Hand-over note after the visit

The customer supplies night-inspection kits for solar fields and substations to a large maker of grid equipment. That maker reopens the price every year and expects about 3% off. They need a small quadcopter with a thermal camera, flown by the pilot through video goggles: 20,000 a year. Cost aim: 280 euros ex works, without camera and battery. They want to be able to change suppliers for whatever we buy in.

What it must work with:
- Their battery: six cells in series, 22.2 V, 8 Ah, 0.9 kg, XT60 plug, strapped on from above.
- Their thermal camera: 640 x 512, analog, 5 V. Case 20 mm square, 45 mm long with its lens, an M2 thread in each side.
- Their ground station: 2.5 W analog video transmitter on a 30.5 mm square of M3 holes, antenna with an SMA thread, 915 MHz control receiver with two antennas.

What it must do:
- Weigh no more than 1 kg without the battery.
- Fit a case of 550 x 500 x 100 mm inside, with propellers on and the battery packed apart. Parts that come off by hand may be packed beside it.
- Hover for 20 minutes.
- Give 30 N from each rotor at full throttle, for gusts.
- Let the user set the camera from level to 30 degrees up before take-off. At every setting the view ahead must be free of propellers over 100 degrees across.
- Take a 20 g landing on all its landing points with the battery on, and touch the ground with nothing else. A worn landing point must change with one key and nothing else taken off.
- Fly in dry weather only.

Our side: we are a plastics moulder with a small electronics line. The budget covers eight new moulds at most. We have no plant for structural sheet, so anything of that kind comes in ready cut.

The designer's answer:

**What the numbers ask**

I plan on 0.87 kg plus the 0.9 kg battery, so 17.4 N in the hover, or 4.3 N a rotor. Full throttle is 30 N a rotor. A 20 g landing puts 1.77 x 9.81 x 20 = 347 N on the ground, 87 N at each of four feet.

**Propeller size against the case**

Hover power falls as the disc grows. Two 254 mm propellers one behind the other need 508 mm, more than the case's 500 even if they touch. Two of 229 mm with 33 mm between them sweep 491 mm, which leaves under 5 mm at each end and asks for longer arms. At 178 mm the ideal hover power is 14% higher than at 203 mm. I take 203 mm, three blades, 114 mm pitch. Ideal power is then 32 W a rotor. At a little over half efficiency the aircraft draws some 11 A.

The motors stand on a 367 mm diagonal, 281 mm apart across and 236 mm fore and aft. The discs clear each other by 33 mm and sweep 484 x 439 mm. A square layout on the same diagonal also fits the case, but with this nose the front discs leave only 96 degrees of clear view. The wide layout leaves 116 degrees with the camera level and 111 at full tilt.

**Arms that keep the belly off the ground**

A moulded nylon arm suits our plant, but at about 6 GPa it would bend some nine times as far as carbon-epoxy at 55 GPa. Aluminium is stiff enough. At these sizes, though, the frame would weigh 237 x 2.7/1.55 = 413 g and take the aircraft over 1 kg. So arms, braces and plates are carbon-epoxy, bought ready cut.

Each arm is 11.5 x 7.5 mm. Full thrust acts about 150 mm from the body: 30 x 150/108 = 42 MPa, and the tip rises 1.5 mm. Landing is harder: 87 N at 123 mm gives 99 MPa and 2.4 mm of bend at the foot. The belly plate hangs 6 mm above the ground, so it stays clear. A 5 mm arm would bend 8.2 mm there, and the belly would strike. The lowest piece apart from the feet and their screws is a cable tie that holds an aerial under one arm, 4.4 mm up. It sinks by about 2 mm, which leaves 2.4 mm for the feet to squeeze.

Four separate arms share one outline, and two are turned over. Their roots butt together between the 3 mm floor and belly plates, with three M3 screws each. A 3 mm brace ties front and rear arm on each side, so a sideways knock on one tip reaches two roots. The belly's screws are countersunk flush.

**Torque and current**

A brushless outrunner of 28 x 12 mm stator size, 1100 KV, drives each propeller directly. It gives 0.0087 N m an ampere: 0.22 N m at 25 A steady, 0.43 at 50 A for seconds. The hover asks about 0.06 N m and full throttle 0.39, so 45 A. One bought four-channel controller of 55 A a channel covers that. The shaft runs in two 6 x 12 x 4 bearings, 14 mm from centre to centre. Thrust pulls the shaft upward against a snap ring in a groove at its foot. A screw there would rely on thread locker, and if it turned loose the rotor could lift out.

The supply is the tighter limit. Four rotors at full throttle would draw about 180 A. The XT60 plug and 12 AWG leads bear 60 A, and 120 A for 10 s. The firmware is set to hold the total to that.

**Moulding the propellers ourselves**

At 80,000 a year, in two hands, propellers suit our presses. They are glass-filled nylon with edges 0.6 mm thick. At about 21,000 rpm a plain blade of some 2.6 g, centred 43 mm out, would pull 540 N on 29 mm2 of root: 19 MPa. Its 10 N of thrust, about 64 mm outside the hub, would add some 50 MPa of bending: 640 N mm on a section modulus near 13 mm3. Together that is about 70 MPa, high for nylon under repeated load, and a thrown blade can injure.

So the root is a quarter thicker, on the underside, where the hub has room for it. The blade then weighs some 2.9 g, centred 41 mm out, and pulls 575 N on 35 mm2: 16 MPa. Bending adds 640/19 = 34 MPa, which makes 50. The extra thickness holds to 30 mm from the axis and fades out at 50, because the plain blade would still bear some 60 MPa at 30 to 40 mm. The blade still needs a spin test, on a full battery, which turns it faster: at 25.2 V up to 50 x (25.2/22.2)² = 64 MPa, again close to 70. Before release the firmware must cap the speed at 21,000 rpm, or the blade must grow thicker.

**Boards between live copper and conducting carbon**

Carbon conducts, so nothing live may touch it. The speed controller sits on silicone grommets over a 0.5 mm flame-retardant polycarbonate film. Nylon spacers hold the film 1 mm above the root screws' tips. Our own flight controller sits above on a second set of grommets. Its four JST SH sockets have 3, 4, 5 and 8 ways, so no plug fits the wrong place.

Stack and wire loops reach about 52 mm above the ground. That sets the 34 mm aluminium standoffs, which put the top plate's underside at 53.5 mm. The sides stay open: dry-weather flying needs no shell, and the transmitter, which takes 9 W, gets air through the floor.

The three leads to each motor run through a PVC tube taped on the arm. The battery leads are tied to the floor plate, so a pull on the plug doesn't reach the solder. The capacitor is tied to the floor plate too. Two flexible wires join it to the board, so it doesn't bridge the grommets.

**A camera that tilts and stays put**

A servo would add mass, cost and a part to fail, and the tilt is set on the ground. The camera is pressed into a nylon shroud between two cheeks. M2 screws through cheeks and shroud into its case form the pivot. Two more screws, 28 mm from the pivot, run in 30 degree slots whose ends are the stops. One cheek shape serves both sides and saves a mould.

The cheeks slide over the front standoffs, and the tail bracket with the video antenna slides over the rear ones. An O-ring squeezed from 1.5 to 1.2 mm takes up the play under each sleeve.

**Feet that wear**

Each foot is polyurethane, 9 mm high, moulded round a brass bush so that its screw clamps metal. One M3 screw from below and a peg hold it.

**Building and servicing it**

1. Press the nuts and inserts, and tape on the ducts.
2. Clamp the arms between floor and belly, fit the braces, then draw the root screws tight.
3. Add standoffs, feet and motors, with the leads fed through the ducts.
4. Build up the boards, then radios, nose and tail, and close the top plate.
5. Load the firmware and try motor directions, the stop and the watchdog before the propellers go on.

The top plate's eight screws have no thread locker, so it opens with one key. A motor change means unsoldering three leads, because the ducts are closed.

**Check against the brief**

- Mass, 1 kg: met. The first estimate was 800 g. The tally is about 868 g: 237 carbon, 310 motors, some 320 for the rest.
- Case, 550 x 500 x 100 mm: met. 484 x 439 mm, and about 80 mm high with the antenna unscrewed (233 mm with it on).
- Hover, 20 minutes: to be tested. 80% of 8 Ah at 11 A gives 35 minutes.
- 30 N a rotor: one rotor at a time has the torque, 0.43 against 0.39 N m; thrust to be tested. Missed for all four together: at 120 A they give about 90 N, not 120. All four need about 180 A from battery, plug and leads. Question to the buyer: may plug and leads change, if the battery gives 180 A, or will 90 N for 10 s do in gusts?
- Tilt 0 to 30 degrees: met, by easing four screws. The two clamp screws cut their thread in nylon, so its wear over many settings is to be tested; if it strips, the shroud needs brass inserts.
- Clear view, 100 degrees: met, 111 at the worst setting.
- 20 g landing: by this sum the belly clears by 3.6 mm and the aerial's tie by 2.4 mm, less the feet's squeeze; to be tested.
- Landing point changed with one key: met, one screw.
- Battery, camera and radio interfaces: met by the XT60 plug, the 20 mm camera seat with M2 pivots, the 30.5 mm M3 square, the SMA socket and two 915 MHz aerials, except the battery's strap, which is to be tested. It is not part of the aircraft, and has only about 1 mm of room between the wire loops and the top plate. A thicker strap needs longer standoffs.
- Change of suppliers: to be tested. Hole patterns and plugs are common ones, but a second make of each board must be tried in the stack.
- Dry weather: met by an open body; it has no protection from rain.
- Eight moulds: met, with six.
- Cost: not costed, so neither the 280 euros nor the yearly 3% off is shown. Quotes for 20,000 a year and our moulding costs must settle both. Catalogue motors and boards on common hole patterns, one arm shape, one cheek shape and our own moulding serve both.

Weak spots that stay open:
- There is no fuse or switch. Pulling the plug is the only hard stop, and the current limit and radio stop depend on firmware. Such aircraft fly without a fuse, as one that opened in the air would drop them. If the firmware hangs, the processor's watchdog restarts it with the motors stopped, so that nobody reaches between turning rotors. In the air that restart drops the aircraft, so the firmware must be proven first. Question to the buyer: is the plug enough as a hard stop, or must we add a switch?
- A knock of a few newtons on the insulator's front tab would bend it onto the screw tips. The tab must get a support underneath before release.
- An arm's first vibration mode is estimated near 70 Hz and must be tested with the gyro's filters.

Plug and leads for 180 A aren't in the model that follows: they have to be worked out together with the battery, and wait for the buyer. The support under the insulator's tab isn't in it either. I hold back the model's release for that support, the blade's spin test and its speed cap.

design.py (build123d, millimetres) builds the pieces and their assembly, and ends with product, the parts list, where each made piece names the folder of its shop programs. Its other words: bodies: what moves as one, the first standing still; joins: how the copies of a body hold; joints: a tree, each at 0 in the pose drawn; holds_by: the pair that keeps a setting, or hand, or load; stops: copies that meet at the end of a range; cables: drawn only; order: each copy with the way it comes from, and how far; show: about six seconds of the product at work; in_place: wound, tied or threaded where it sits; yearly: how many are made in a year; spec: the ratings, loads, sizes and flows of such a product; drives: what moves each axis; tools: tool points with their payload; balances: it walks, flies, swims or balances. Part 1 of 2:

FILE: design.py
"""Eight-inch camera quadcopter, without its battery. The nose points to -y; the aircraft's own right is -x."""

import functools
from math import cos, pi, radians, sin, tan

from build123d import *


UP = (Align.CENTER, Align.CENTER, Align.MIN)
DOWN = (Align.CENTER, Align.CENTER, Align.MAX)
M3_BORE, M3_CLEAR, M3_COARSE, WASHER_T = 3.2, 3.4, 3.6, 0.5  # ISO 273: close, medium and coarse
COUNTERSINK_D = 6.72  # ISO 10642 M3
PRESS_NUT_HOLE, PRESS_NUT_D, PRESS_NUT_H = 4.2, 5.6, 1.5  # M3 broaching nut, 4.4 or more from every edge
DRAFT = 1

# Rotor axes and levels
DIAGONAL, DIAGONAL_ANGLE = 367, 40
MOTOR_X, MOTOR_Y = DIAGONAL / 2 * cos(radians(DIAGONAL_ANGLE)), DIAGONAL / 2 * sin(radians(DIAGONAL_ANGLE))
ARM_ANGLE, ARM_W, ARM_T, ARM_CHAMFER = 34.3, 11.5, 7.5, 0.4
PLATE_T = 3
FOOT_H = 9
STANDOFF_L = 34
STANDOFF_AF, STANDOFF_FACE, STANDOFF_THREAD, STANDOFF_DRILLED, M3_TAP_DRILL = 5.5, 5.3, 9, 11, 2.5  # hexagon bar
BELLY_Z = FOOT_H - PLATE_T
ARM_TOP = FOOT_H + ARM_T
FLOOR_TOP = ARM_TOP + PLATE_T
TOP_Z = FLOOR_TOP + STANDOFF_L
DECK_Z = TOP_Z + PLATE_T
SLEEVE_RING_BORE, SLEEVE_RING_CORD, SLEEVE_GAP = 6, 1.5, 1.2  # an O-ring, squeezed by a fifth, holds each moulded sleeve up against the top plate
SLEEVE_L = STANDOFF_L - SLEEVE_GAP
SLEEVE_BORE, SLEEVE_LEAD_IN = 6.55, 0.3  # 0.2 over the corners of a standoff

# Screw places on the body (x, y), on the +x side
NOSE_POST, MID_POST, TAIL_POST = (16.7, -90), (9.75, 35), (10, 97)
ROOT_BOLT = (6.5, 20)
STACK_PITCH = 30.5  # the 30.5 mm square of flight stacks and video transmitters
STACK_BOLT = (STACK_PITCH / 2, STACK_PITCH / 2)
VTX_Y = 66

# Arm, from the motor axis: x outward, the brace lug toward -y. Corners are (x, y, radius)
MOTOR_CIRCLE = 19  # the mount of 28xx motors: four M3 on a circle of 19 mm
MOTOR_PITCH = MOTOR_CIRCLE * sin(radians(45))
ARM_SHAFT_HOLE = 8
ARM_HEAD = [(28.5, 0, 3), (20.5, 7, 12), (11.5, 14.6, 3.5), (5, 13.2, 2), (0, 8, 2), (-5, 13.6, 2), (-13, 14, 3.5)]
ARM_NECK = (-15.5, ARM_W / 2, 3)
ARM_LUG = [(-40, -ARM_W / 2, 4), (-35, -13.6, 4), (-21, -13.6, 3), (-16.5, -10, 2)]
ARM_WINDOW = [(13.5, -6.5, 1.2), (23.5, 0, 1.2), (13.5, 6.5, 1.2)]
LUG_HOLES = [(-31.7, -9.6), (-24.5, -9.6)]
ROOT_GAP, ROOT_X, ROOT_Y, ROOT_CORNER = 0.1, 20, 42, 6  # the root's paddle, on the body: it butts on both neighbours

# Brace, on the body
BRACE_X, BRACE_W, BRACE_WAIST = 120, 8, 38
BRACE_END = [(-20, -13.4, 2.5), (-20, -5.2, 2.5), (-36.4, -5.2, 2.5)]  # under the lug, from the motor axis
BRACE_WINDOW = [(118.8, 86, 1.2), (124.8, 62, 1.2), (127.8, 88, 1.2)]

# Body plates: the +x half of each outline, from nose to tail
TOP_HALF = [(7, -88, 8), (12.5, -96.5, 3), (21.5, -96.5, 5), (21.5, -85, 5), (15, -76, 10), (15, -38, 15), (13, -24, 15),
            (13, 20, 6), (16.5, 28, 6), (16.5, 42, 6), (14, 52, 10), (14, 96, 8), (12.5, 103, 4)]
TOP_EYE, TOP_EYE_Y = (7, 15), -55
TOP_WINDOW = [(2, 43, 1.2), (8.5, 45, 1.2), (7, 62, 1.2), (2, 62, 1.2)]
TOP_SLOT, TOP_SLOT_Y, TOP_SPARE_HOLE = (13, 6), 86, (10, 88)
FLOOR_HALF = [(13.6, -97, 2), (13.6, -107, 1), (17, -107, 2), (21.5, -97, 8), (21.5, -85, 6), (16, -76, 10), (16, -28, 4), (20, -22, 4),
              (20, 22, 4), (16, 28, 4), (16, 42, 3), (19.5, 47, 3), (19.5, 85, 4), (15, 93, 6), (15, 121.7, 3)]
FLOOR_VENT, FLOOR_EYE_D = (16, 22), 10
BELLY_HALF = [(13, -42, 4), (20.5, -30, 8), (20.5, 30, 8), (13, 42, 4)]
PAD_SIZE, PAD_T, PAD_R, PAD_Y = (25, 60), 2, 1.5, -0.5
PAD_GROOVES, PAD_GROOVE_PITCH, PAD_GROOVE = 17, 1.3, (0.5, 0.15)
LABEL_D, LABEL_T, LABEL_Y = 29, 0.2, 70

# Lead duct and foot, from the motor axis
DUCT_W, DUCT_H, DUCT_WALL, DUCT_R, DUCT_L, DUCT_END = 10, 5.5, 1, 1, 105, -35
TAPE_W, TAPE_T = 8, 0.5  # under the duct's floor
DUCT_TOP = TAPE_T + DUCT_H
FOOT_X0, FOOT_X1, FOOT_W, FOOT_R, FOOT_TAPER = -39, -15, 10, 2.5, 2
FOOT_WALL, FOOT_HOLLOW = 2.5, (-33.5, -26)
FOOT_SCREW_X, FOOT_RECESS_D = -20.5, 6.2  # the screw goes in through the sole
BUSH_D, BUSH_L, COLLAR_D, COLLAR_T, COLLAR_DOWN = 5.5, 4, 7, 1, 2  # a brass bush, moulded in, bears the screw's clamping force
INSERT_HOLE, INSERT_L, INSERT_HEAD_D, INSERT_HEAD_T = 4, 6, 5.5, 0.5  # a headed M3 insert in the arm, under the motor's lead sleeve
FOOT_PEG_X, FOOT_PEG_D, FOOT_PEG_L = -36, M3_COARSE + 0.1, 4

# Motor 2812, from its mounting face
BELL_D, BELL_Z0, BELL_Z1, RING_WALL = 33.3, 4.8, 18.8, 0.9
CAP_RIM_Z, CAP_HUB_Z, SEAT_Z, SEAT_D, SHAFT_TOP = 20, 20.7, 24.5, 13, 38.5
CAP_WINDOWS, SPOKE_W = 6, 2.2
BASE_T, BASE_D, BASE_EAR_R = 4, 18, 3.8
TUBE_D, STATOR_D, STATOR_H, STATOR_Z = 14.5, 28, 12, 6.6
TEETH, TOOTH_W, YOKE_D, SHOE_T, SLOT_MOUTH = 12, 2, 17.3, 0.8, 1.4
COIL_OVERHANG, POLES, AIR_GAP, MAGNET_GAP = 1.5, 14, 0.25, 1.2
SHAFT_D, STUD_D, BEARING_D, BEARING_W, BEARING_SPLIT = 6, 5, 12, 4, 8  # bearings MR126
BEARING_Z = (2, 16)
SNAP_RING_T, SNAP_GROOVE_D, SNAP_GROOVE_W, SHAFT_END = 0.7, 5.7, 0.8, 0.5  # the snap ring under the lower bearing holds the rotor down
SLEEVE_X0, SLEEVE_X1, LEAD_Z = -31, -8.5, 2.6
PHASE_D = 2.2  # 18 AWG silicone wire

# Propeller 8 x 4.5, three blades. Rows: radius, leading edge, trailing edge, height of the leading edge, thickness, belly under the chord
BLADES = 3
PROP_PITCH, STEEPEST, EDGE_LAND = 114, 0.5, 0.6
HUB_D, HUB_H, ROOT_BLEND = 13.6, 7, 1.5
HUB_BORE, HUB_LEAD_IN = 5.05, 0.3  # reamed, for an M5 stud
# The belly makes the blade a quarter thicker out to 30 mm, for strength; on top it would stand out above the hub
BLADE = [(4, 5, -4.2, 5.5, 5.25, 2.65), (12, 6.2, -5.4, 6, 4.75, 2.25), (21, 7.6, -7, 6.3, 3.75, 1.45), (30, 9, -7.4, 6.5, 3, 0.8), (40, 9.7, -7.2, 6.4, 2.3, 0.3),
         (50, 9.8, -6.5, 6.1, 1.9, 0), (60, 9.4, -5.7, 5.8, 1.7, 0), (70, 8.6, -4.9, 5.5, 1.5, 0), (80, 7.4, -4.1, 5.2, 1.4, 0), (89, 6, -3.4, 5, 1.2, 0),
         (96, 4.6, -2.9, 4.8, 1.1, 0), (101.5, 2.2, -2.6, 4.5, 1, 0)]
AEROFOIL = [(0, 0), (0.33, 0.68), (0.65, 1), (0.88, 0.62), (1, 0)]  # from the trailing edge: share of the chord, share of the thickness
# Rotors: name, side in x, side in y, angle at which a blade stands
ROTORS = [("rear left", 1, 1, 34), ("front right", -1, -1, -16), ("front left", 1, -1, 82), ("rear right", -1, 1, 27)]

# Camera, shroud and cheeks
PIVOT_Y, PIVOT_Z, TILT = -111, TOP_Z - SLEEVE_L / 2, 30
PIVOT_HOLE = 2.2  # for the M2 side screws of the camera
SHROUD_W, SHROUD_H, SHROUD_R, SHROUD_FRONT, SHROUD_REAR = 26.2, 34.6, 6, -41, 7  # front and rear: from the pivot
SHROUD_EDGE = 0.8  # the radius round its face
SHROUD_WALL, APERTURE_D, GUARD_D, GUARD_RIB, GUARD_PROUD, GUARD_TAB = 2.2, 13.6, 23.6, 1, 0.5, 3
CAMERA_W, CAMERA_L, CAMERA_REAR, BARREL_D, LENS_D, LENS_SUNK = 20, 45, 4, 16, 10, 2.5
SEAT_W, SEAT_RIB, SEAT_PROUD, SEAT_CRUSH = 6, 2, 0.5, 0.04  # side seats and crush ribs that grip its case
CLAMP_R, CLAMP_PILOT, CLAMP_RIB, CHEEK_SLOT = 28, 1.8, (4.6, 2.3), 2.5
CHEEK_T, CHEEK_FRONT, CHEEK_NOSE_H, CHEEK_R = 3.5, -142.5, 22, 2.5
CHEEK_SLEEVE_D, CHEEK_BLEND, CHEEK_EDGE = 10.4, 4, 0.8
CLAMP_AT = (-CLAMP_R * cos(radians(TILT / 2)), -CLAMP_R * sin(radians(TILT / 2)))  # y and z from the pivot

# Tail bracket and antennas
TAIL_SLEEVE_D, TOWER_Y, TOWER_L, TOWER_H, TOWER_WALL = 11, 110, 12, 13.5, 2
TOWER_W, TOWER_TOP_W, TOWER_SHELF = 21, 12.5, 2.5
TAIL_SLOT = 0.4  # one bore is so much longer across the body
TAIL_WEB_H = (22, 4)  # at the sleeve and at the rear
SMA_D, SMA_HOLE, SMA_AF, SMA_L, SMA_NUT_H, SMA_TAIL = 6.35, 6.5, 8, 12, 2, 3  # SMA, 1/4-36
SMA_Z = TOP_Z + TOWER_H - TOWER_SHELF
COUPLING_Z, COUPLING_H, BOOT_H, STEM_D = 73, 9, 19.5, 3.8
STEM_TIP, STEM_LEAN = (-24.4, 10, 114), (-12, -7, 0)  # the pliable stem as it is bent: across, aft, up; and the cap's turn about x, y and z
STEM_THROUGH = [(-3.5, 0, 18), (-11, 0.6, 44), (-19, 4, 79)]
ANTENNA_CAP_D, ANTENNA_CAP_H = 16.5, 13.5
DIPOLE_L, DIPOLE_W, DIPOLE_T, DIPOLE_RIB, DIPOLE_HUB = 170, 9.5, 1.4, 0.3, (34, 10.4, 2.6)
TAIL_DIPOLE_Y, TAIL_TIE_X = 116.5, 7
ARM_DIPOLE_AT, ARM_DIPOLE_ANGLE, ARM_DIPOLE_SHIFT = -101.5, 79, 4.5
TIE_W, TIE_T, TIE_HEAD = 2.5, 1, (4.5, 4.5, 3.4)

# Boards
BOARD_T, GROMMET_HOLE, GROMMET_D, GROMMET_FLANGE = 1.6, 4, 6.4, 3
# A spacer lies under each board's grommets. The lower ones hold the insulator 1 above the root screws' tips, and the underside of the battery tab 4.5.
# With the upper ones, the flight controller's 4 mm choke clears the transistors by 3, and by 2 with the grommets squeezed by 15%.
INSULATOR_T, STACK_SPACER = 0.5, 2
INSULATOR_Z = FLOOR_TOP + PRESS_NUT_H + STACK_SPACER
ESC_Z = INSULATOR_Z + INSULATOR_T + GROMMET_FLANGE
FC_Z = ESC_Z + BOARD_T + 2 * GROMMET_FLANGE + STACK_SPACER
ESC_SIZE, FC_SIZE, BOARD_R = (44, 42), (40, 42), 3
PHASE_PAD_X, PHASE_PAD_Y, PHASE_PAD, SOLDER_H = 20.3, (10, 6, 2), (3.2, 3), 1.2
SUPPLY_TAB, SUPPLY_PAD_AT, SUPPLY_PAD = (19, 8), (4.8, -25.5), (7.5, 6)  # ahead of the flight controller; soldered on the upper face only
LEAD_JOINT_X, CAPACITOR_JOINT_X = 4, 7.4  # battery lead and capacitor wire, side by side on each pad
INSULATOR_HALF = [(SUPPLY_TAB[0] / 2 + 2, -ESC_SIZE[1] / 2 - SUPPLY_TAB[1] - 1, 1.5), (SUPPLY_TAB[0] / 2 + 2, -ESC_SIZE[1] / 2, 1.5),
                  (ESC_SIZE[0] / 2, -ESC_SIZE[1] / 2, BOARD_R), (ESC_SIZE[0] / 2, ESC_SIZE[1] / 2, BOARD_R)]
CAPACITOR_D, CAPACITOR_L, CAPACITOR_AT = 13, 25, (8, -45)
CAPACITOR_LEG, CAPACITOR_PITCH, CAPACITOR_WIRE_D = (0.8, 2), 5, 1.6  # cropped legs, on 20 AWG silicone wires
LEAD_TIE_Y, CAPACITOR_TIE_Y, FLOOR_WAIST = -52, -60, FLOOR_HALF[5][0]
# JST SH sockets on the flight controller, no two of one size: ways, x, y, turn
FC_SOCKETS = {"harness": (8, 0, 17.4, 0), "camera": (3, 0, -17.4, 180), "video": (5, -16.4, 5, 90), "radio": (4, -16.4, -5, 90)}
SOCKET_DEEP, SOCKET_H, MATED_H = 2.9, 4.25, 6.3
VTX_W, VTX_SPACER, VTX_H, VTX_SOCKET_X = 36, 3, 9, -3
RECEIVER_SIZE, RECEIVER_Y = (16, 22, 5), -85

# Battery plug XT60, as it stands on its leads
PLUG_AT, PLUG_WAY, PLUG_ACROSS = (10.8, -63, 64.5), (0.26, 0.9, 0.33), (0.6, 0, 0.8)
PLUG_W, PLUG_T, PLUG_L, PLUG_SHEATH, PLUG_PINS = 15.6, 8.2, 15.5, 10.5, 7.2
BATTERY_LEAD_D = 4.2  # 12 AWG silicone wire


def both_sides(*places):
    return [(side * x, y) for x, y in places for side in (1, -1)]


def four_corners(*places):
    return [(sx * x, sy * y) for x, y in places for _, sx, sy, _ in ROTORS]


def whole(half):
    return half + [(-x, y, r) for x, y, r in reversed(half)]


def on_body(along, across, sx=1, sy=1):
    """A point of an arm, as it lies on the body."""
    a = radians(ARM_ANGLE)
    return sx * (MOTOR_X + along * cos(a) - across * sin(a)), sy * (MOTOR_Y + along * sin(a) + across * cos(a))


def on_arm(x, y):
    """A point of the body, as it lies on the arm."""
    a = radians(ARM_ANGLE)
    return (x - MOTOR_X) * cos(a) + (y - MOTOR_Y) * sin(a), (y - MOTOR_Y) * cos(a) - (x - MOTOR_X) * sin(a)


def rounded(corners):
    """A flat outline through corners (x, y, radius)."""
    if sum(a[0] * b[1] - a[1] * b[0] for a, b in zip(corners, corners[1:] + corners[:1])) < 0:
        corners = corners[::-1]
    with BuildSketch() as outline:
        Polygon(*[c[:2] for c in corners], align=None)
        for x, y, r in corners:
            if r:
                fillet(outline.vertices().sort_by_distance((x, y, 0))[0], r)
    return outline.sketch


POSTS = both_sides(NOSE_POST, TAIL_POST) + four_corners(MID_POST)
VTX_HOLES = [(x, VTX_Y + y) for x, y in four_corners(STACK_BOLT)]
TIE_SLOT = (TIE_W + 2.5, 3)
TIE_SLOT_Y = TAIL_DIPOLE_Y - DIPOLE_HUB[1] / 2 - TIE_SLOT[1] / 2


# ---------------------------------------------------------------- frame
# Arms, braces and plates are the carbon parts of the 8-inch Mark4 V2 pattern, bought from a frame maker ready cut to these outlines:
# carbon-epoxy sheet, twill faces, fibres along the arm, 55 GPa; outlines within 0.2, holes within 0.15.
# Carbon conducts: nothing live may touch it.

def make_arm():
    def edge_at(x, side):
        a = radians(ARM_ANGLE)
        return on_arm(x, MOTOR_Y - (MOTOR_X - x) * tan(a) + side * ARM_W / 2 / cos(a))

    butt = ROOT_GAP / 2
    paddle = [(butt, ROOT_Y, 2), (butt, ROOT_CORNER, 1), (ROOT_CORNER, butt, 1), (ROOT_X, butt, 1)]
    root = [(*edge_at(15, 1), 3), (*on_arm(5, ROOT_Y), 3), *[(*on_arm(x, y), r) for x, y, r in paddle], (*edge_at(ROOT_X, -1), 3)]
    with BuildPart() as arm:
        extrude(rounded(ARM_HEAD + [ARM_NECK] + root + ARM_LUG + [(x, -y, r) for x, y, r in ARM_HEAD[:0:-1]]), ARM_T / 2, both=True)
        chamfer(arm.faces().filter_by(Plane.XY).edges(), ARM_CHAMFER)
        extrude(rounded(ARM_WINDOW), ARM_T, both=True, mode=Mode.SUBTRACT)
        Hole(ARM_SHAFT_HOLE / 2)
        with PolarLocations(MOTOR_CIRCLE / 2, 4, 45):
            Hole(M3_CLEAR / 2)
        with Locations((FOOT_SCREW_X, 0)):
            Hole(INSERT_HOLE / 2)
        with Locations(*LUG_HOLES, (FOOT_PEG_X, 0)):
            Hole(M3_COARSE / 2)
        with Locations(*[on_arm(*bolt) for bolt in (MID_POST, ROOT_BOLT, STACK_BOLT)]):
            Hole(M3_CLEAR / 2)
    return arm.part


def make_brace():
    half = [(BRACE_X + BRACE_W / 2, BRACE_WAIST, 150), *[(*on_body(x, y), r) for x, y, r in BRACE_END], (BRACE_X - BRACE_W / 2, BRACE_WAIST, 150)]
    with BuildPart() as brace:
        extrude(rounded([(x - BRACE_X, y, r) for x, y, r in half] + [(x - BRACE_X, -y, r) for x, y, r in reversed(half)]), PLATE_T)
        for end in (1, -1):
            extrude(rounded([(x - BRACE_X, end * y, r) for x, y, r in BRACE_WINDOW]), PLATE_T, mode=Mode.SUBTRACT)
            with Locations(*[(x - BRACE_X, y) for x, y in (on_body(*hole, 1, end) for hole in LUG_HOLES)]):
                Hole(PRESS_NUT_HOLE / 2)
    return brace.part


def make_floor_plate():
    with BuildPart() as plate:
        extrude(rounded(whole(FLOOR_HALF)), PLATE_T)
        with BuildSketch():  # air for the boards, and slots for the cable ties
            Circle(FLOOR_EYE_D / 2)
            with Locations((0, VTX_Y)):
                RectangleRounded(*FLOOR_VENT, 4)
            with Locations(*both_sides((TAIL_TIE_X, TIE_SLOT_Y))):
                RectangleRounded(*TIE_SLOT, 1.2)
            with Locations((0, LEAD_TIE_Y), (0, CAPACITOR_TIE_Y)):
                RectangleRounded(*TIE_SLOT, 1.2, rotation=90)
        extrude(amount=PLATE_T, mode=Mode.SUBTRACT)
        with Locations(*POSTS):
            Hole(M3_BORE / 2)
        with Locations(*VTX_HOLES):
            Hole(M3_CLEAR / 2)
        with Locations(*four_corners(ROOT_BOLT, STACK_BOLT)):
            Hole(PRESS_NUT_HOLE / 2)
    return plate.part


def make_belly_plate():
    """Underside up. Its screws lie flush, so that the feet alone meet the ground."""
    with BuildPart() as plate:
        extrude(rounded(whole(BELLY_HALF)), PLATE_T)
        Hole(FLOOR_EYE_D / 2)
        with Locations(*[(x, y, PLATE_T) for x, y in four_corners(MID_POST, ROOT_BOLT, STACK_BOLT)]):
            CounterSinkHole(M3_BORE / 2, COUNTERSINK_D / 2, counter_sink_angle=90)
    return plate.part


def make_top_plate():
    with BuildPart() as plate:
        extrude(rounded(whole(TOP_HALF)), PLATE_T)
        for side in (1, -1):
            extrude(rounded([(side * x, y, r) for x, y, r in TOP_WINDOW]), PLATE_T, mode=Mode.SUBTRACT)
        with BuildSketch():
            with Locations((0, TOP_EYE_Y)):
                SlotOverall(TOP_EYE[1], TOP_EYE[0], rotation=90)
            with Locations((0, TOP_SLOT_Y)):
                RectangleRounded(*TOP_SLOT, 2)
        extrude(amount=PLATE_T, mode=Mode.SUBTRACT)
        with Locations(*POSTS, *both_sides(TOP_SPARE_HOLE)):
            Hole(M3_CLEAR / 2)
    return plate.part


def make_standoff():
    flat, face, point = STANDOFF_AF / 2, STANDOFF_FACE / 2, M3_TAP_DRILL / 2 / tan(radians(59))
    with BuildPart() as post:
        with BuildSketch():
            RegularPolygon(flat, 6, major_radius=False)
        extrude(amount=STANDOFF_L)
        with BuildSketch(Plane.XZ):  # the corners are chamfered
            Polygon((0, 0), (face, 0), (face + 1, 1), (face + 1, STANDOFF_L - 1), (face, STANDOFF_L), (0, STANDOFF_L), align=None)
        revolve(axis=Axis.Z, mode=Mode.INTERSECT)
        with BuildSketch(Plane.XZ):  # M3 in both ends
            Polygon((0, 0), (1.5, 0), (1.5, STANDOFF_THREAD), (M3_TAP_DRILL / 2, STANDOFF_THREAD), (M3_TAP_DRILL / 2, STANDOFF_DRILLED),
                    (0, STANDOFF_DRILLED + point), align=None)
            mirror(about=Plane.XZ.offset(-STANDOFF_L / 2))
        revolve(axis=Axis.Z, mode=Mode.SUBTRACT)
    return post.part


def make_battery_pad():
    with BuildPart() as pad:
        with BuildSketch():
            RectangleRounded(*PAD_SIZE, PAD_R)
        extrude(amount=PAD_T)
        with Locations((0, 0, PAD_T)), GridLocations(PAD_GROOVE_PITCH, 1, PAD_GROOVES, 1):  # the sheet is sold finely ribbed
            Box(PAD_GROOVE[0], PAD_SIZE[1], PAD_GROOVE[1], align=DOWN, mode=Mode.SUBTRACT)
    return pad.part


def make_label():
    """Left blank."""
    with BuildPart() as label:
        Cylinder(LABEL_D / 2, LABEL_T, align=UP)
    return label.part


def make_lead_duct():
    """A closed tube: its floor is taped to the arm, and the leads are fed through before they are soldered."""
    with BuildPart() as duct:
        with BuildSketch(Plane.YZ):
            with Locations((0, DUCT_H / 2)):
                RectangleRounded(DUCT_W, DUCT_H, DUCT_R)
                RectangleRounded(DUCT_W - 2 * DUCT_WALL, DUCT_H - 2 * DUCT_WALL, DUCT_R / 2, mode=Mode.SUBTRACT)
        extrude(amount=-DUCT_L)
    return duct.part


def bush_outside():
    """The collar anchors it in the soft foot."""
    with BuildPart() as bush:
        Cylinder(BUSH_D / 2, BUSH_L, align=DOWN)
        with Locations((0, 0, -COLLAR_DOWN)):
            Cylinder(COLLAR_D / 2, COLLAR_T, align=DOWN)
    return bush.part


def foot_recess():
    """The room for the screw's head and its key, open to the ground."""
    deep = FOOT_H - BUSH_L
    with BuildPart() as recess:
        with Locations((0, 0, -BUSH_L)):
            Cone(FOOT_RECESS_D / 2 + deep * tan(radians(DRAFT)), FOOT_RECESS_D / 2, deep, align=DOWN)
    return recess.part


def make_foot():
    """From the top of its bush, which the screw draws against the arm from below. A peg holds the other end."""
    with BuildPart() as foot:
        with BuildSketch():
            with Locations(((FOOT_X0 + FOOT_X1) / 2 - FOOT_SCREW_X, 0)):
                RectangleRounded(FOOT_X1 - FOOT_X0, FOOT_W, FOOT_R)
        extrude(amount=-FOOT_H, taper=FOOT_TAPER)
        fillet(foot.edges().group_by(Axis.Z)[0], 0.8)
        with BuildSketch():
            with Locations((sum(FOOT_HOLLOW) / 2 - FOOT_SCREW_X, 0)):
                RectangleRounded(FOOT_HOLLOW[1] - FOOT_HOLLOW[0], FOOT_W - 2 * FOOT_WALL, 1.5)
        extrude(amount=FOOT_WALL - FOOT_H, taper=FOOT_TAPER, mode=Mode.SUBTRACT)
        add(bush_outside(), mode=Mode.SUBTRACT)
        add(foot_recess(), mode=Mode.SUBTRACT)
        with Locations((FOOT_PEG_X - FOOT_SCREW_X, 0)):
            Cylinder(FOOT_PEG_D / 2, FOOT_PEG_L, align=UP)
        chamfer(foot.edges().group_by(Axis.Z)[-1], 0.6)
    return foot.part


def make_insulator():
    """A film under the whole speed controller and its battery tab: a hard landing sets the board down on this, and not on steel or carbon"""
    with BuildPart() as film:
        extrude(rounded(whole(INSULATOR_HALF)), INSULATOR_T)
        Hole(FLOOR_EYE_D / 2)
        with Locations(*four_corners(STACK_BOLT)):
            Hole(M3_BORE / 2)
    return film.part


# ---------------------------------------------------------------- propellers

def chord_line(row):
    """Trailing and leading edge (y, z) of a blade's section."""
    r, lead, trail, high = row[:4]
    return (trail, high - (lead - trail) * min(PROP_PITCH / (2 * pi * r), STEEPEST)), (lead, high)


def blade_section(row, hand):
    """An aerofoil with a land at each edge: flat-bottomed, but with a belly toward the root."""
    (y0, z0), (y1, z1) = chord_line(row)
    at = lambda share, rise: (hand * (y0 + (y1 - y0) * share), z0 + (z1 - z0) * share + rise)
    land, belly = EDGE_LAND / 2, row[5]
    crown = row[4] - EDGE_LAND - belly
    with BuildSketch(Plane.YZ.offset(row[0])) as section:
        with BuildLine():
            Line(at(0, land), at(0, -land))
            Spline(*[at(share, -land - belly * full) for share, full in AEROFOIL])
            Line(at(1, -land), at(1, land))
            Spline(*[at(share, land + crown * full) for share, full in AEROFOIL[::-1]])
        make_face()
    return section.sketch


def propeller(hand):
    """hand 1 turns anticlockwise seen from above, -1 clockwise."""
    slope, spare = tan(radians(DRAFT / 2)), 2 * ROOT_BLEND
    with BuildPart() as blade:
        loft([blade_section(row, hand) for row in BLADE])
    with BuildPart() as prop:
        with Locations((0, 0, -spare)):  # the hub is drawn long, so that the blends run out on its end faces
            Cone(HUB_D / 2 + spare * slope, HUB_D / 2 - (HUB_H + spare) * slope, HUB_H + 2 * spare, align=UP)
        with PolarLocations(0, BLADES):
            add(blade.part)
        fillet(prop.faces().filter_by(GeomType.CONE).edges().filter_by(GeomType.BSPLINE), ROOT_BLEND)
        with Locations((0, 0, -spare), (0, 0, HUB_H + spare)):
            Cylinder(HUB_D / 2 + spare * 0.75, 2 * spare, mode=Mode.SUBTRACT)
        with Locations(Plane.XY.rotated((180, 0, 0))):
            CounterSinkHole(HUB_BORE / 2, HUB_BORE / 2 + HUB_LEAD_IN, 2 * HUB_H, 90)
    return prop.part


def make_propeller_ccw():
    return propeller(1)


def make_propeller_cw():
    return propeller(-1)


# ---------------------------------------------------------------- nose and tail

def shroud_room(past=0):
    """The room for the camera, which widens toward the open rear."""
    with BuildPart() as room:
        with BuildSketch(Plane.XZ.offset(-SHROUD_FRONT - SHROUD_WALL)):
            RectangleRounded(CAMERA_W - 0.2, SHROUD_H - 2 * SHROUD_WALL - 0.6, SHROUD_R - SHROUD_WALL)
        extrude(amount=SHROUD_FRONT + SHROUD_WALL - SHROUD_REAR - past, taper=-DRAFT / 2)
        fillet(room.faces().sort_by(Axis.Y)[0].edges(), 0.8)
    return room.part


def make_camera_shroud():
    """About the tilt axis. Roof and floor fall away from the middle, for draft."""
    half, high = SHROUD_W / 2, SHROUD_H / 2
    fall = high - half * tan(radians(DRAFT))
    crest, grip = CAMERA_W / 2 - SEAT_PROUD, CAMERA_W - 2 * SEAT_CRUSH
    with BuildPart() as shroud:
        with BuildSketch(Plane.XZ.offset(-SHROUD_REAR)):
            add(rounded([(0, -high, 0), (half, -fall, SHROUD_R), (half, fall, SHROUD_R), (0, high, 0), (-half, fall, SHROUD_R), (-half, -fall, SHROUD_R)]))
        extrude(amount=SHROUD_REAR - SHROUD_FRONT)
        fillet(shroud.faces().sort_by(Axis.Y)[0].edges(), SHROUD_EDGE)
        add(shroud_room(1), mode=Mode.SUBTRACT)
        with BuildSketch(Plane.XZ.offset(-SHROUD_FRONT - 1)):  # ribs for the clamp screws
            with Locations(*both_sides((CAMERA_W / 2, CLAMP_AT[1]))):
                RectangleRounded(2 * CLAMP_RIB[1], CLAMP_RIB[0], 1)
        extrude(amount=SHROUD_FRONT + 1 - CLAMP_AT[0] - CLAMP_RIB[0] / 2, taper=DRAFT / 2)
        with BuildSketch(Plane.XZ.offset(-SHROUD_FRONT - 1)):  # a seat on each side, and a rib on roof and floor
            with Locations(*both_sides((crest + SEAT_RIB / 2, 0))):
                Rectangle(SEAT_RIB, SEAT_W)
            with GridLocations(1, crest + fall - 1, 1, 2):
                Rectangle(SEAT_RIB, fall - 1 - crest)
        extrude(amount=SHROUD_FRONT + 1 - SHROUD_REAR, taper=DRAFT / 2)
        with BuildSketch(Plane.XZ.offset(-CAMERA_REAR)):  # along the case they have no draft, and end in a shoulder
            Rectangle(grip, grip)
        extrude(amount=CAMERA_W, mode=Mode.SUBTRACT)
        with BuildSketch(Plane.XZ.offset(-CAMERA_REAR)):  # lead-in
            Rectangle(grip, grip)
        with BuildSketch(Plane.XZ.offset(-SHROUD_REAR)):
            Rectangle(grip + 0.6, grip + 2)
        loft(mode=Mode.SUBTRACT)
        with BuildSketch(Plane.XZ.offset(-SHROUD_FRONT)):  # lens guard: ring, four spokes and a tab
            Circle(GUARD_D / 2)
            Circle(GUARD_D / 2 - GUARD_RIB, mode=Mode.SUBTRACT)
            for turn in (45, -45):
                Rectangle(GUARD_D - GUARD_RIB, GUARD_RIB, rotation=turn)
            Circle(APERTURE_D / 2 + GUARD_RIB)
            with Locations((0, -GUARD_D / 2 - GUARD_TAB / 2 + GUARD_RIB / 2)):
                Rectangle(GUARD_TAB, GUARD_TAB)
        extrude(amount=GUARD_PROUD)
        with BuildSketch(Plane.XZ.offset(-SHROUD_FRONT)):
            Circle(APERTURE_D / 2)
        extrude(amount=SHROUD_WALL + 0.5, both=True, mode=Mode.SUBTRACT)
        for side in (1, -1):
            with BuildSketch(Plane.YZ.offset(side * half)):
                Circle(PIVOT_HOLE / 2)
                with Locations(CLAMP_AT):
                    Circle(CLAMP_PILOT / 2)
            extrude(amount=-side * (half - BARREL_D / 4), mode=Mode.SUBTRACT)
    return shroud.part


def make_camera_cheek():
    """About its standoff, at half height; turned over, it serves the other side."""
    half, nose, pivot = SLEEVE_L / 2, CHEEK_FRONT - NOSE_POST[1], PIVOT_Y - NOSE_POST[1]
    shoulder, slope = -CHEEK_SLEEVE_D, tan(radians(DRAFT / 2))
    side = [(0, 0.3 - half, 0), (0, half - 0.3, 0), (shoulder, half - 0.3, 10), (nose, CHEEK_NOSE_H / 2, CHEEK_R),
            (nose, -CHEEK_NOSE_H / 2, CHEEK_R), (shoulder, 0.3 - half, 10)]
    with BuildPart() as cheek:
        extrude(Plane.YZ * rounded(side), -CHEEK_T, taper=DRAFT)
        fillet(cheek.edges().group_by(Axis.X)[0].sort_by(Axis.Y)[:-1], CHEEK_EDGE)
        with BuildSketch(Plane.YZ):
            with Locations((pivot, 0)):
                Circle(PIVOT_HOLE / 2)
            with BuildLine(mode=Mode.PRIVATE) as swing:
                CenterArc((pivot, 0), CLAMP_R, 180 - TILT / 2, TILT)
            SlotArc(swing.edge(), CHEEK_SLOT)
        extrude(amount=-CHEEK_T, taper=-DRAFT / 2, mode=Mode.SUBTRACT)
        Cylinder(CHEEK_SLEEVE_D / 2, SLEEVE_L)
        with BuildSketch() as blend:  # from the sleeve into the outer face
            Circle(CHEEK_SLEEVE_D / 2)
            Polygon((-1, 0), (-1, shoulder), (0, shoulder), (0, 0), align=None)
            fillet(blend.vertices().sort_by_distance((0, shoulder / 2, 0))[0], CHEEK_BLEND)
        extrude(amount=half - 0.6, both=True)
        with BuildSketch(Plane.XZ):
            mouth = [(SLEEVE_BORE / 2 + half * slope, half - SLEEVE_LEAD_IN), (SLEEVE_BORE / 2 + half * slope + SLEEVE_LEAD_IN, half), (0, half)]
            Polygon(*[(r, -z) for r, z in mouth[::-1]], (SLEEVE_BORE / 2, 0), *mouth, align=None)
        revolve(axis=Axis.Z, mode=Mode.SUBTRACT)
    return cheek.part


def tail_tower():
    """The outside of the arch that carries the antenna."""
    with BuildPart() as tower:
        with BuildSketch():
            with Locations((0, TOWER_Y - TAIL_POST[1])):
                Rectangle(TOWER_W, TOWER_L)
        with BuildSketch(Plane.XY.offset(TOWER_H)):
            with Locations((0, TOWER_Y - TAIL_POST[1])):
                Rectangle(TOWER_TOP_W, TOWER_L - 1.5)
        loft()
        with BuildSketch():  # the flange behind the arch
            with Locations((0, TOWER_Y - TAIL_POST[1] + (TOWER_L - TOWER_WALL) / 2)):
                Rectangle(TOWER_W, TOWER_WALL)
        extrude(amount=TOWER_H - TOWER_WALL, taper=DRAFT)
    return tower.part


def make_tail_bracket():
    """From the underside of the top plate, midway between the rear standoffs."""
    y, slope = TOWER_Y - TAIL_POST[1], tan(radians(DRAFT / 2))
    rear, inner, mouth = y + TOWER_L / 2, TOWER_W / 2 - TOWER_WALL, SLEEVE_BORE + 2 * SLEEVE_L * slope
    with BuildPart() as bracket:
        add(tail_tower())
        with BuildSketch(Plane.XZ):
            Polygon((-inner, 0), (inner, 0), (SMA_AF / 2 + 0.1, TOWER_H - TOWER_SHELF), (-SMA_AF / 2 - 0.1, TOWER_H - TOWER_SHELF), align=None)
        extrude(amount=-rear - 1, mode=Mode.SUBTRACT)
        with BuildSketch():  # side webs
            with Locations(*both_sides((inner + TOWER_WALL / 2, rear / 2))):
                Rectangle(TOWER_WALL, rear)
        extrude(amount=-TAIL_WEB_H[0], taper=DRAFT / 2)
        with BuildSketch(Plane.YZ):
            Polygon((0, -TAIL_WEB_H[0]), (0, -SLEEVE_L), (rear, -SLEEVE_L), (rear, -TAIL_WEB_H[1]), align=None)
        extrude(amount=TOWER_W, both=True, mode=Mode.SUBTRACT)
        with BuildSketch():  # cross web
            Rectangle(2 * TAIL_POST[0], TOWER_WALL)
        extrude(amount=-TOWER_L, taper=DRAFT / 2)
        with Locations(*both_sides((TAIL_POST[0], 0))):
            Cone(TAIL_SLEEVE_D / 2 - SLEEVE_L * slope, TAIL_SLEEVE_D / 2, SLEEVE_L, align=DOWN)
        for x, slot in ((TAIL_POST[0], 0), (-TAIL_POST[0], TAIL_SLOT)):  # the round bore locates it, and the long one clocks it
            for z, bore in ((0, SLEEVE_BORE), (SLEEVE_LEAD_IN - SLEEVE_L, mouth), (-SLEEVE_L, mouth + 2 * SLEEVE_LEAD_IN)):
                with BuildSketch(Plane.XY.offset(z)), Locations((x, 0)):
                    SlotCenterToCenter(slot, bore) if slot else Circle(bore / 2)
            loft(ruled=True, mode=Mode.SUBTRACT)
        with Locations((0, y, TOWER_H)):
            Hole(SMA_HOLE / 2, TOWER_SHELF + 0.1)
    return bracket.part


def make_flight_controller():
    with BuildPart() as board:
        with BuildSketch():
            RectangleRounded(*FC_SIZE, BOARD_R)
            with GridLocations(STACK_PITCH, STACK_PITCH, 2, 2):
                Circle(GROMMET_HOLE / 2, mode=Mode.SUBTRACT)
        extrude(amount=BOARD_T)
    return board.part


# ---------------------------------------------------------------- bought: the motor

def ring(outside, bore, z, high):
    with BuildPart() as part:
        with BuildSketch(Plane.XY.offset(z)):
            Circle(outside / 2)
            Circle(bore / 2, mode=Mode.SUBTRACT)
        extrude(amount=high)
    return part.part


def make_motor_base():
    with BuildPart() as base:
        with BuildSketch():
            Circle(BASE_D / 2)
            for turn in (45, -45):
                SlotCenterToCenter(MOTOR_CIRCLE, 2 * BASE_EAR_R, rotation=turn)
        extrude(amount=BASE_T)
        Cylinder(TUBE_D / 2, BEARING_Z[1] + BEARING_W, align=UP)
        Hole(BEARING_D / 2 - 1)
        Cylinder(BEARING_D / 2, BEARING_Z[0] + BEARING_W, align=UP, mode=Mode.SUBTRACT)
        with Locations((0, 0, BEARING_Z[1])):
            Cylinder(BEARING_D / 2, BEARING_W, align=UP, mode=Mode.SUBTRACT)
        with PolarLocations(MOTOR_CIRCLE / 2, 4, 45):
            Hole(1.5)
    return base.part


def make_motor_stator():
    with BuildPart() as stator:
        with BuildSketch(Plane.XY.offset(STATOR_Z)):
            Circle(STATOR_D / 2)
            Circle(STATOR_D / 2 - SHOE_T, mode=Mode.SUBTRACT)
            with PolarLocations(STATOR_D / 2, TEETH, 180 / TEETH):
                Rectangle(4 * SHOE_T, SLOT_MOUTH, mode=Mode.SUBTRACT)
            with PolarLocations((STATOR_D - SHOE_T) / 4, TEETH):
                Rectangle((STATOR_D - SHOE_T) / 2, TOOTH_W)
            Circle(YOKE_D / 2)
            Circle(TUBE_D / 2, mode=Mode.SUBTRACT)
        extrude(amount=STATOR_H)
    return stator.part


def make_motor_winding():
    inner, outer = YOKE_D / 2 + 0.1, STATOR_D / 2 - SHOE_T - 0.5
    with BuildPart() as coil:
        with BuildSketch(Plane.YZ.offset(inner)):
            with Locations((0, STATOR_Z + STATOR_H / 2)):
                RectangleRounded(TOOTH_W + 2.4, STATOR_H + 2 * COIL_OVERHANG, 1.4)
                Rectangle(TOOTH_W, STATOR_H, mode=Mode.SUBTRACT)
        extrude(amount=outer - inner)
    with BuildPart() as winding:
        with PolarLocations(0, TEETH):
            add(coil.part)
        add(ring(YOKE_D + 2, YOKE_D - 1, STATOR_Z - 1, 0.8))  # the links from coil to coil
    return winding.part


def make_motor_magnets():
    bore = BELL_D - 2 * RING_WALL
    with BuildPart() as magnets:
        add(ring(bore, STATOR_D + 2 * AIR_GAP, STATOR_Z - 1, STATOR_H + 1))
        with Locations((0, 0, STATOR_Z)), PolarLocations(bore / 2, POLES):  # the lowest millimetre is their retaining ring
            Box(6, MAGNET_GAP, STATOR_H, align=UP, mode=Mode.SUBTRACT)
    return magnets.part


def make_motor_flux_ring():
    with BuildPart() as flux:
        add(ring(BELL_D, BELL_D - 2 * RING_WALL, BELL_Z0, BELL_Z1 - BELL_Z0))
        chamfer(flux.edges().group_by(Axis.Z)[0].sort_by(SortBy.RADIUS)[-1], 0.4)
    return flux.part


def make_motor_cap():
    r, seat, rim = BELL_D / 2, SEAT_D / 2, STATOR_D / 2 + 0.6
    with BuildPart() as cap:
        with BuildSketch(Plane.XZ):
            Polygon((SHAFT_D / 2, CAP_HUB_Z), (rim - 1.4, CAP_HUB_Z - 0.2), (rim, CAP_RIM_Z - 0.6), (rim, BELL_Z1), (r, BELL_Z1), (r, CAP_RIM_Z - 0.6), (r - 0.8, CAP_RIM_Z + 0.2),
                    (rim - 1.4, CAP_RIM_Z + 1.6), (seat, SEAT_Z - 1.4), (seat, SEAT_Z), (SHAFT_D / 2, SEAT_Z), align=None)
        revolve(axis=Axis.Z)
        with BuildSketch(Plane.XY.offset(BELL_Z1)) as windows:
            Circle(rim + 0.2)
            Circle(seat + 0.8, mode=Mode.SUBTRACT)
            with PolarLocations(r / 2, CAP_WINDOWS):
                Rectangle(r, SPOKE_W, mode=Mode.SUBTRACT)
            fillet(windows.vertices(), 1.2)
        extrude(amount=SEAT_Z, mode=Mode.SUBTRACT)
    return cap.part


def make_motor_shaft():
    groove = BEARING_Z[0] - SNAP_RING_T
    with BuildPart() as shaft:
        with BuildSketch(Plane.XZ):
            Polygon((0, SHAFT_END), (SHAFT_D / 2, SHAFT_END), (SHAFT_D / 2, groove), (SNAP_GROOVE_D / 2, groove), (SNAP_GROOVE_D / 2, groove + SNAP_GROOVE_W),
                    (SHAFT_D / 2, groove + SNAP_GROOVE_W), (SHAFT_D / 2, SEAT_Z - 0.3), (STUD_D / 2, SEAT_Z - 0.3), (STUD_D / 2, SHAFT_TOP - 0.5),
                    (STUD_D / 2 - 0.5, SHAFT_TOP), (1, SHAFT_TOP), (0, SHAFT_TOP - 1), align=None)
        revolve(axis=Axis.Z)
    return shaft.part


def make_bearing_outer_ring():
    """With its balls and shields."""
    return ring(BEARING_D, BEARING_SPLIT + 0.1, 0, BEARING_W)


def make_bearing_inner_ring():
    return ring(BEARING_SPLIT, SHAFT_D, 0, BEARING_W)


def make_snap_ring():
    """Sprung into the shaft's groove; it bears on the inner ring of the lower bearing alone."""
    with BuildPart() as clip:
        add(ring(BEARING_SPLIT - 0.4, SNAP_GROOVE_D, BEARING_Z[0] - SNAP_RING_T, SNAP_RING_T))
        with Locations((BEARING_SPLIT / 2, 0, BEARING_Z[0])):
            Box(BEARING_SPLIT / 2, 2, 4 * SNAP_RING_T, mode=Mode.SUBTRACT)
    return clip.part


def make_preload_ring():
    """An O-ring, as it lies squeezed between the cap and the upper bearing."""
    return ring(BEARING_SPLIT, SHAFT_D, BEARING_Z[1] + BEARING_W, CAP_HUB_Z - BEARING_Z[1] - BEARING_W - 0.02)


def make_motor_sleeve():
    """Shrink sleeve round the three leads, where they leave the base."""
    with BuildPart() as sleeve:
        with BuildSketch(Plane.YZ.offset(SLEEVE_X0)):
            with Locations((0, LEAD_Z)):
                SlotOverall(3 * PHASE_D + 1.6, PHASE_D + 1.4)
                SlotOverall(3 * PHASE_D + 0.4, PHASE_D + 0.3, mode=Mode.SUBTRACT)
        extrude(amount=SLEEVE_X1 - SLEEVE_X0)
        add(make_motor_base(), mode=Mode.SUBTRACT)
    return sleeve.part


# ---------------------------------------------------------------- bought: electronics

def make_speed_controller():
    with BuildPart() as esc:
        with BuildSketch():
            RectangleRounded(*ESC_SIZE, BOARD_R)
            with Locations((0, -ESC_SIZE[1] / 2)):
                RectangleRounded(SUPPLY_TAB[0], 2 * SUPPLY_TAB[1], 1)
            with GridLocations(STACK_PITCH, STACK_PITCH, 2, 2):
                Circle(GROMMET_HOLE / 2, mode=Mode.SUBTRACT)
        extrude(amount=BOARD_T)
        with Locations((0, 0, BOARD_T / 2)):
            with GridLocations(28, 6.5, 2, 3):  # twenty-four transistors, on both faces
                Box(6, 5, BOARD_T + 2)
            with GridLocations(6.5, 22, 3, 2):
                Box(5, 6, BOARD_T + 2)
            with GridLocations(9, 8, 2, 2):  # four controllers above, four gate drivers below
                Box(4, 4, BOARD_T + 1.8)
        with Locations((0, ESC_SIZE[1] / 2 - SOCKET_H / 2, BOARD_T)):  # harness socket
            Box(10, SOCKET_H, SOCKET_DEEP, align=UP)
    return esc.part


def make_solder_pad(size=PHASE_PAD):
    """A pad of the speed controller, with the solder that holds its lead."""
    with BuildPart() as pad:
        with BuildSketch():
            RectangleRounded(*size, 1.2)
        extrude(amount=SOLDER_H)
        fillet(pad.edges().group_by(Axis.Z)[-1], 1)
    return pad.part


def make_capacitor():
    with BuildPart() as can:
        with BuildSketch(Plane.XZ):
            Circle(CAPACITOR_D / 2)
        extrude(amount=CAPACITOR_L)
        fillet(can.edges().filter_by(GeomType.CIRCLE), 0.8)
        with BuildSketch(Plane.XZ):
            with GridLocations(CAPACITOR_PITCH, 1, 2, 1):
                Circle(CAPACITOR_LEG[0] / 2)
        extrude(amount=-CAPACITOR_LEG[1])
    return can.part


def make_grommet():
    with BuildPart() as grommet:
        add(ring(GROMMET_D, 3.1, -GROMMET_FLANGE, BOARD_T + 2 * GROMMET_FLANGE))
        chamfer(grommet.edges().filter_by(GeomType.CIRCLE).group_by(SortBy.RADIUS)[-1], 0.5)
        add(ring(2 * GROMMET_D, GROMMET_HOLE, 0, BOARD_T), mode=Mode.SUBTRACT)
    return grommet.part


def make_socket(ways):
    """A JST SH socket with its plug in."""
    with BuildPart() as socket:
        Box(ways + 2, SOCKET_DEEP, SOCKET_H, align=UP)
        Box(ways + 1, SOCKET_DEEP - 0.6, MATED_H, align=UP)
        with Locations((0, 0, MATED_H)):
            Box(ways + 2, SOCKET_DEEP - 0.6, 0.8, align=DOWN)
    return socket.part


def make_transmitter_board():
    with BuildPart() as board:
        with BuildSketch():
            RectangleRounded(VTX_W, VTX_W, BOARD_R)
            with GridLocations(STACK_PITCH, STACK_PITCH, 2, 2):
                Circle(M3_BORE / 2, mode=Mode.SUBTRACT)
        extrude(amount=BOARD_T)
        Box(20, 22, 1.8, align=DOWN)  # screening can
        with Locations((VTX_SOCKET_X, (SOCKET_H - VTX_W) / 2, 0)):  # socket for supply and video
            Box(FC_SOCKETS["video"][0] + 2, SOCKET_H, SOCKET_DEEP - 0.2, align=DOWN)
        with Locations((0, VTX_W / 2, 0)):  # socket for the antenna lead
            Cylinder(BOARD_T - 0.1, 4, rotation=(90, 0, 0))
    return board.part


def make_transmitter_sink():
    with BuildPart() as sink:
        with BuildSketch():
            RectangleRounded(VTX_W, VTX_W, BOARD_R)
            with GridLocations(STACK_PITCH, STACK_PITCH, 2, 2):
                Circle(1.5, mode=Mode.SUBTRACT)
        extrude(amount=VTX_H)
        with Locations((0, 0, 3)):
            with GridLocations(3, 1, 8, 1):
                Box(1.8, VTX_W, VTX_H, align=UP, mode=Mode.SUBTRACT)
            with GridLocations(VTX_W - 4, 3, 2, 7):
                Box(7, 1.8, VTX_H, align=UP, mode=Mode.SUBTRACT)
    return sink.part


def make_spacer(length=VTX_SPACER):
    return ring(6, M3_BORE, 0, length)


def make_receiver():
    with BuildPart() as receiver:
        Box(*RECEIVER_SIZE, align=UP)
        fillet(receiver.edges().filter_by(Axis.Y), 1.5)
    return receiver.part

def make_camera():
    with BuildPart() as camera:
        with BuildSketch(Plane.XZ.offset(-CAMERA_REAR)):
            RectangleRounded(CAMERA_W, CAMERA_W, 1.5)
        extrude(amount=CAMERA_W)
        with BuildSketch(Plane.XZ.offset(-CAMERA_REAR)):
            Circle(BARREL_D / 2)
        extrude(amount=CAMERA_REAR - SHROUD_FRONT - SHROUD_WALL)
        with BuildSketch(Plane.XZ.offset(-CAMERA_REAR)):
            Circle(APERTURE_D / 2 - 0.1)
        extrude(amount=CAMERA_L)
        with BuildSketch(Plane.XZ.offset(CAMERA_L - CAMERA_REAR)):
            Circle(LENS_D / 2)
        extrude(amount=-LENS_SUNK, mode=Mode.SUBTRACT)
        with Locations((0, CAMERA_REAR + 1, 0)):  # socket
            Box(7, 2, 3.5)
        for side in (1, -1):
            with BuildSketch(Plane.YZ.offset(side * CAMERA_W / 2)):
                Circle(1)
            extrude(amount=-side * 4.5, mode=Mode.SUBTRACT)
    return camera.part


def make_camera_lens():
    with BuildPart() as lens:
        with BuildSketch(Plane.XZ.offset(CAMERA_L - LENS_SUNK - CAMERA_REAR)):
            Circle(LENS_D / 2)
        extrude(amount=1.2)
        fillet(lens.edges().sort_by(Axis.Y)[0], 0.8)
    return lens.part


def make_sma_socket():
    with BuildPart() as socket:
        with BuildSketch():
            RegularPolygon(SMA_AF / 2, 6, major_radius=False, rotation=30)
        extrude(amount=-2)
        Cylinder(SMA_D / 2, SMA_L, align=UP)
        Cylinder(1.6, SMA_TAIL, align=DOWN)  # solder cup
    return socket.part


def hexagon_nut(flats, high, thread, deep=None):
    with BuildPart() as nut:
        with BuildSketch():
            RegularPolygon(flats / 2, 6, major_radius=False)
        extrude(amount=high)
        with BuildSketch(Plane.XZ):
            Polygon((0, 0), (flats / 2, 0), (0.6 * flats, 0.06 * flats), (0.6 * flats, high - 0.06 * flats), (flats / 2, high), (0, high), align=None)
        revolve(axis=Axis.Z, mode=Mode.INTERSECT)
        Cylinder(thread / 2, deep or high, align=UP, mode=Mode.SUBTRACT)
    return nut.part


def make_antenna_boot():
    with BuildPart() as boot:
        with BuildSketch(Plane.XZ):
            Polygon((0, 0), (3.3, 0), (3.3, BOOT_H * 0.55), (2.7, BOOT_H * 0.65), (2.5, BOOT_H), (0, BOOT_H), align=None)
        revolve(axis=Axis.Z)
    return boot.part


def make_antenna_stem():
    with BuildPart() as stem:
        with BuildLine():
            Spline((0, 0, 0), *STEM_THROUGH, STEM_TIP, tangents=((0, 0, 1), Plane(Rot(*STEM_LEAN)).z_dir))
        with BuildSketch():
            Circle(STEM_D / 2)
        sweep()
    return stem.part


def make_antenna_cap():
    with BuildPart() as cap:
        Cone(2.6, 3.3, 3, align=UP)
        with Locations((0, 0, 3)):
            Cylinder(ANTENNA_CAP_D / 2, ANTENNA_CAP_H, align=UP)
        fillet(cap.edges().filter_by(GeomType.CIRCLE).group_by(SortBy.RADIUS)[-1], 1)
    return cap.part


def make_dipole():
    with BuildPart() as dipole:
        Box(*DIPOLE_HUB, align=UP)  # the sleeve over the feed point
        with BuildSketch(Plane.XY.offset(DIPOLE_HUB[2] / 2)):
            RectangleRounded(DIPOLE_L, DIPOLE_W, 0.8)
        extrude(amount=DIPOLE_T / 2, both=True)
        with BuildSketch(Plane.XY.offset(DIPOLE_HUB[2] / 2)):  # the folded track stands out under the sleeve, on both faces
            with Locations(*both_sides((DIPOLE_L / 2 - 15.5, 0))), GridLocations(3, 1, 10, 1):
                Rectangle(1.2, DIPOLE_W - 2)
        extrude(amount=DIPOLE_T / 2 + DIPOLE_RIB, both=True)
    return dipole.part


def cable_tie(loop, head_at):
    """Drawn closed round the corners (x, z) of what it holds, with its head on top."""
    with BuildPart() as tie:
        with BuildSketch(Plane.XZ):
            add(rounded([(x, z, 0) for x, z in loop]))
            offset(amount=TIE_T)
            add(rounded([(x, z, 0) for x, z in loop]), mode=Mode.SUBTRACT)
        extrude(amount=TIE_W / 2, both=True)
        with Locations((head_at, 0, max(z for _, z in loop))):
            Box(*TIE_HEAD, align=UP)
    return tie.part


def make_tail_tie():
    half, top = DIPOLE_HUB[1] / 2, DIPOLE_HUB[2]
    return cable_tie([(-half, -PLATE_T), (half, -PLATE_T), (half, top), (-half, top)], 0)


def make_lead_tie():
    """Round both battery leads and half of the floor plate: it takes the pull on the plug"""
    slot, top = -TIE_SLOT[1] / 2, BATTERY_LEAD_D
    return cable_tie([(-FLOOR_WAIST, -PLATE_T), (slot, -PLATE_T), (slot, top), (slot - 1.8 * top, top), (-FLOOR_WAIST, 0)], slot - top)


def make_capacitor_tie():
    """Round the capacitor and the other half of the floor plate"""
    x, r = CAPACITOR_AT[0], CAPACITOR_D / 2
    side = r * tan(radians(22.5))
    over = [(x + r, r + side), (x + side, 2 * r), (x - side, 2 * r), (x - r, r + side)]
    return cable_tie([(x - r, -PLATE_T), (FLOOR_WAIST, -PLATE_T), (FLOOR_WAIST, 0), *over], x)


def arm_tie(skew, over):
    """Round duct, arm and dipole, at this angle to the arm; over: what already lies under it."""
    reach = lambda wide: (wide / 2 + TIE_W / 2 * cos(radians(skew))) / sin(radians(skew))
    half = [(reach(DIPOLE_HUB[1]), -DIPOLE_HUB[2] - over), (reach(ARM_W), 0), (reach(ARM_W), ARM_T), (reach(DUCT_W), ARM_T + DUCT_TOP + over)]
    return cable_tie(half + [(-x, z) for x, z in reversed(half)], reach(DUCT_W) - 0.5)


def plug_outline(grow):
    w, t = PLUG_W / 2 + grow, PLUG_T / 2 + grow
    return rounded([(-w, -t, 0.6), (w - 2.8, -t, 1), (w, -t + 2.8, 1), (w, t - 2.8, 1), (w - 2.8, t, 1), (-w, t, 0.6)])


def make_plug_sheath():
    with BuildPart() as sheath:
        extrude(plug_outline(0), PLUG_SHEATH)
        for z in (1.4, 3):  # grip ribs
            extrude(Plane.XY.offset(z) * plug_outline(0.2), 0.8)
        with GridLocations(PLUG_PINS, 1, 2, 1):
            Hole(BATTERY_LEAD_D / 2 + 0.4)
    return sheath.part


def make_battery_plug():
    with BuildPart() as plug:
        extrude(plug_outline(0.2), PLUG_L)
        for z in (0, 1.6, 3.2):  # grip ribs
            extrude(Plane.XY.offset(z) * plug_outline(0.6), 0.8)
        extrude(Plane.XY.offset(PLUG_L) * plug_outline(-0.7), -8, mode=Mode.SUBTRACT)
        with GridLocations(PLUG_PINS, 1, 2, 1):
            Cylinder(1.75, PLUG_L - 1, align=UP)
    return plug.part


# ---------------------------------------------------------------- bought: fasteners

@functools.cache
def screw(head, d, length):
    """ISO 4762 cap screw, ISO 7380 button screw or pan-head tapping screw."""
    across, high, key = {("cap", 2): (3.8, 2, 1.5), ("button", 3): (5.7, 1.65, 2), ("pan", 2.2): (4.2, 1.8, 1.5)}[head, d]
    with BuildPart() as part:
        with BuildSketch(Plane.XZ):
            with BuildLine():
                tip = (0.2, 0.8 * d) if head == "pan" else (0.38 * d, 0.12 * d)
                side = Polyline((0, high), (0, -length), (tip[0], -length), (d / 2, tip[1] - length), (d / 2, 0), (across / 2, 0), (across / 2, high - 0.3 if head == "cap" else 0.3))
                crown = (across / 2 - 0.3 if head == "cap" else 0.7 * key, high)
                RadiusArc(side @ 1, crown, -0.3 if head == "cap" else -across / 2)
                Line(crown, (0, high))
            make_face()
        revolve(axis=Axis.Z)
        with BuildSketch(Plane.XY.offset(high)):
            RegularPolygon(key / 2, 6, major_radius=False)
        extrude(amount=-0.55 * high, mode=Mode.SUBTRACT)
    return part.part


@functools.cache
def countersunk_screw(length):
    """ISO 10642 M3, from the top of its head."""
    with BuildPart() as part:
        with BuildSketch(Plane.XZ):
            Polygon((0, 0), (0, -length), (1.2, -length), (1.5, 0.3 - length), (1.5, 1.5 - COUNTERSINK_D / 2), (COUNTERSINK_D / 2, 0), align=None)
        revolve(axis=Axis.Z)
        with BuildSketch():
            RegularPolygon(1, 6, major_radius=False)
        extrude(amount=-1.3, mode=Mode.SUBTRACT)
    return part.part


def make_motor_screw():
    """From the face of its captive washer. It ends level with the top of the motor's base."""
    with BuildPart() as bolt:
        Cylinder(3.5, WASHER_T, align=UP)
        with Locations((0, 0, WASHER_T)):
            add(screw("button", 3, 12))
    return bolt.part


def make_foot_bush():
    """Its knurl is drawn plain"""
    with BuildPart() as bush:
        add(bush_outside())
        Hole(M3_BORE / 2)
    return bush.part


def make_arm_insert():
    """From under its head, which the foot's screw draws onto the arm. Its knurl is drawn plain"""
    with BuildPart() as insert:
        Cylinder(INSERT_HEAD_D / 2, INSERT_HEAD_T, align=UP)
        Cylinder(INSERT_HOLE / 2 + 0.02, INSERT_L, align=DOWN)
        chamfer(insert.edges().group_by(Axis.Z)[0] + insert.edges().group_by(Axis.Z)[-1], 0.3)
        Hole(1.5)
    return insert.part


def make_duct_tape():
    with BuildPart() as tape:
        Box(DUCT_L, TAPE_W, TAPE_T, align=(Align.MAX, Align.CENTER, Align.MIN))
    return tape.part


def make_sleeve_ring():
    with BuildPart() as o_ring:
        Torus((SLEEVE_RING_BORE + SLEEVE_RING_CORD) / 2, SLEEVE_RING_CORD / 2)
    return o_ring.part


def make_press_nut():
    """The knurl of its shank, 4.7 across, cuts into the laminate; it is drawn plain"""
    with BuildPart() as nut:
        Cylinder(PRESS_NUT_D / 2, PRESS_NUT_H, align=UP)
        Cylinder(PRESS_NUT_HOLE / 2 + 0.02, PRESS_NUT_H, align=DOWN)
        Hole(1.5)
    return nut.part


def make_stack_nut():
    with BuildPart() as nut:
        add(hexagon_nut(5.5, 2.4, 3))
        add(ring(5.2, 3, 2.4, 1.6))
        fillet(nut.edges().group_by(Axis.Z)[-1].sort_by(SortBy.RADIUS)[-1], 0.5)
    return nut.part


def make_propeller_nut():
    with BuildPart() as nut:
        add(hexagon_nut(8, 4.2, STUD_D))
        Cylinder(5, 0.9, align=UP)
        Cylinder(3.8, 5.8, align=UP)
        fillet(nut.edges().group_by(Axis.Z)[-1], 0.9)
        Hole(STUD_D / 2)
    return nut.part


# ---------------------------------------------------------------- places

def at(x, y, z, turn=0):
    return Location((x, y, z), (0, 0, turn))


def from_below(x, y, z):
    return Location((x, y, z), (180, 0, 0))


def from_side(side, x, y, z):
    return Location((side * x, y, z), (0, side * 90, 0))
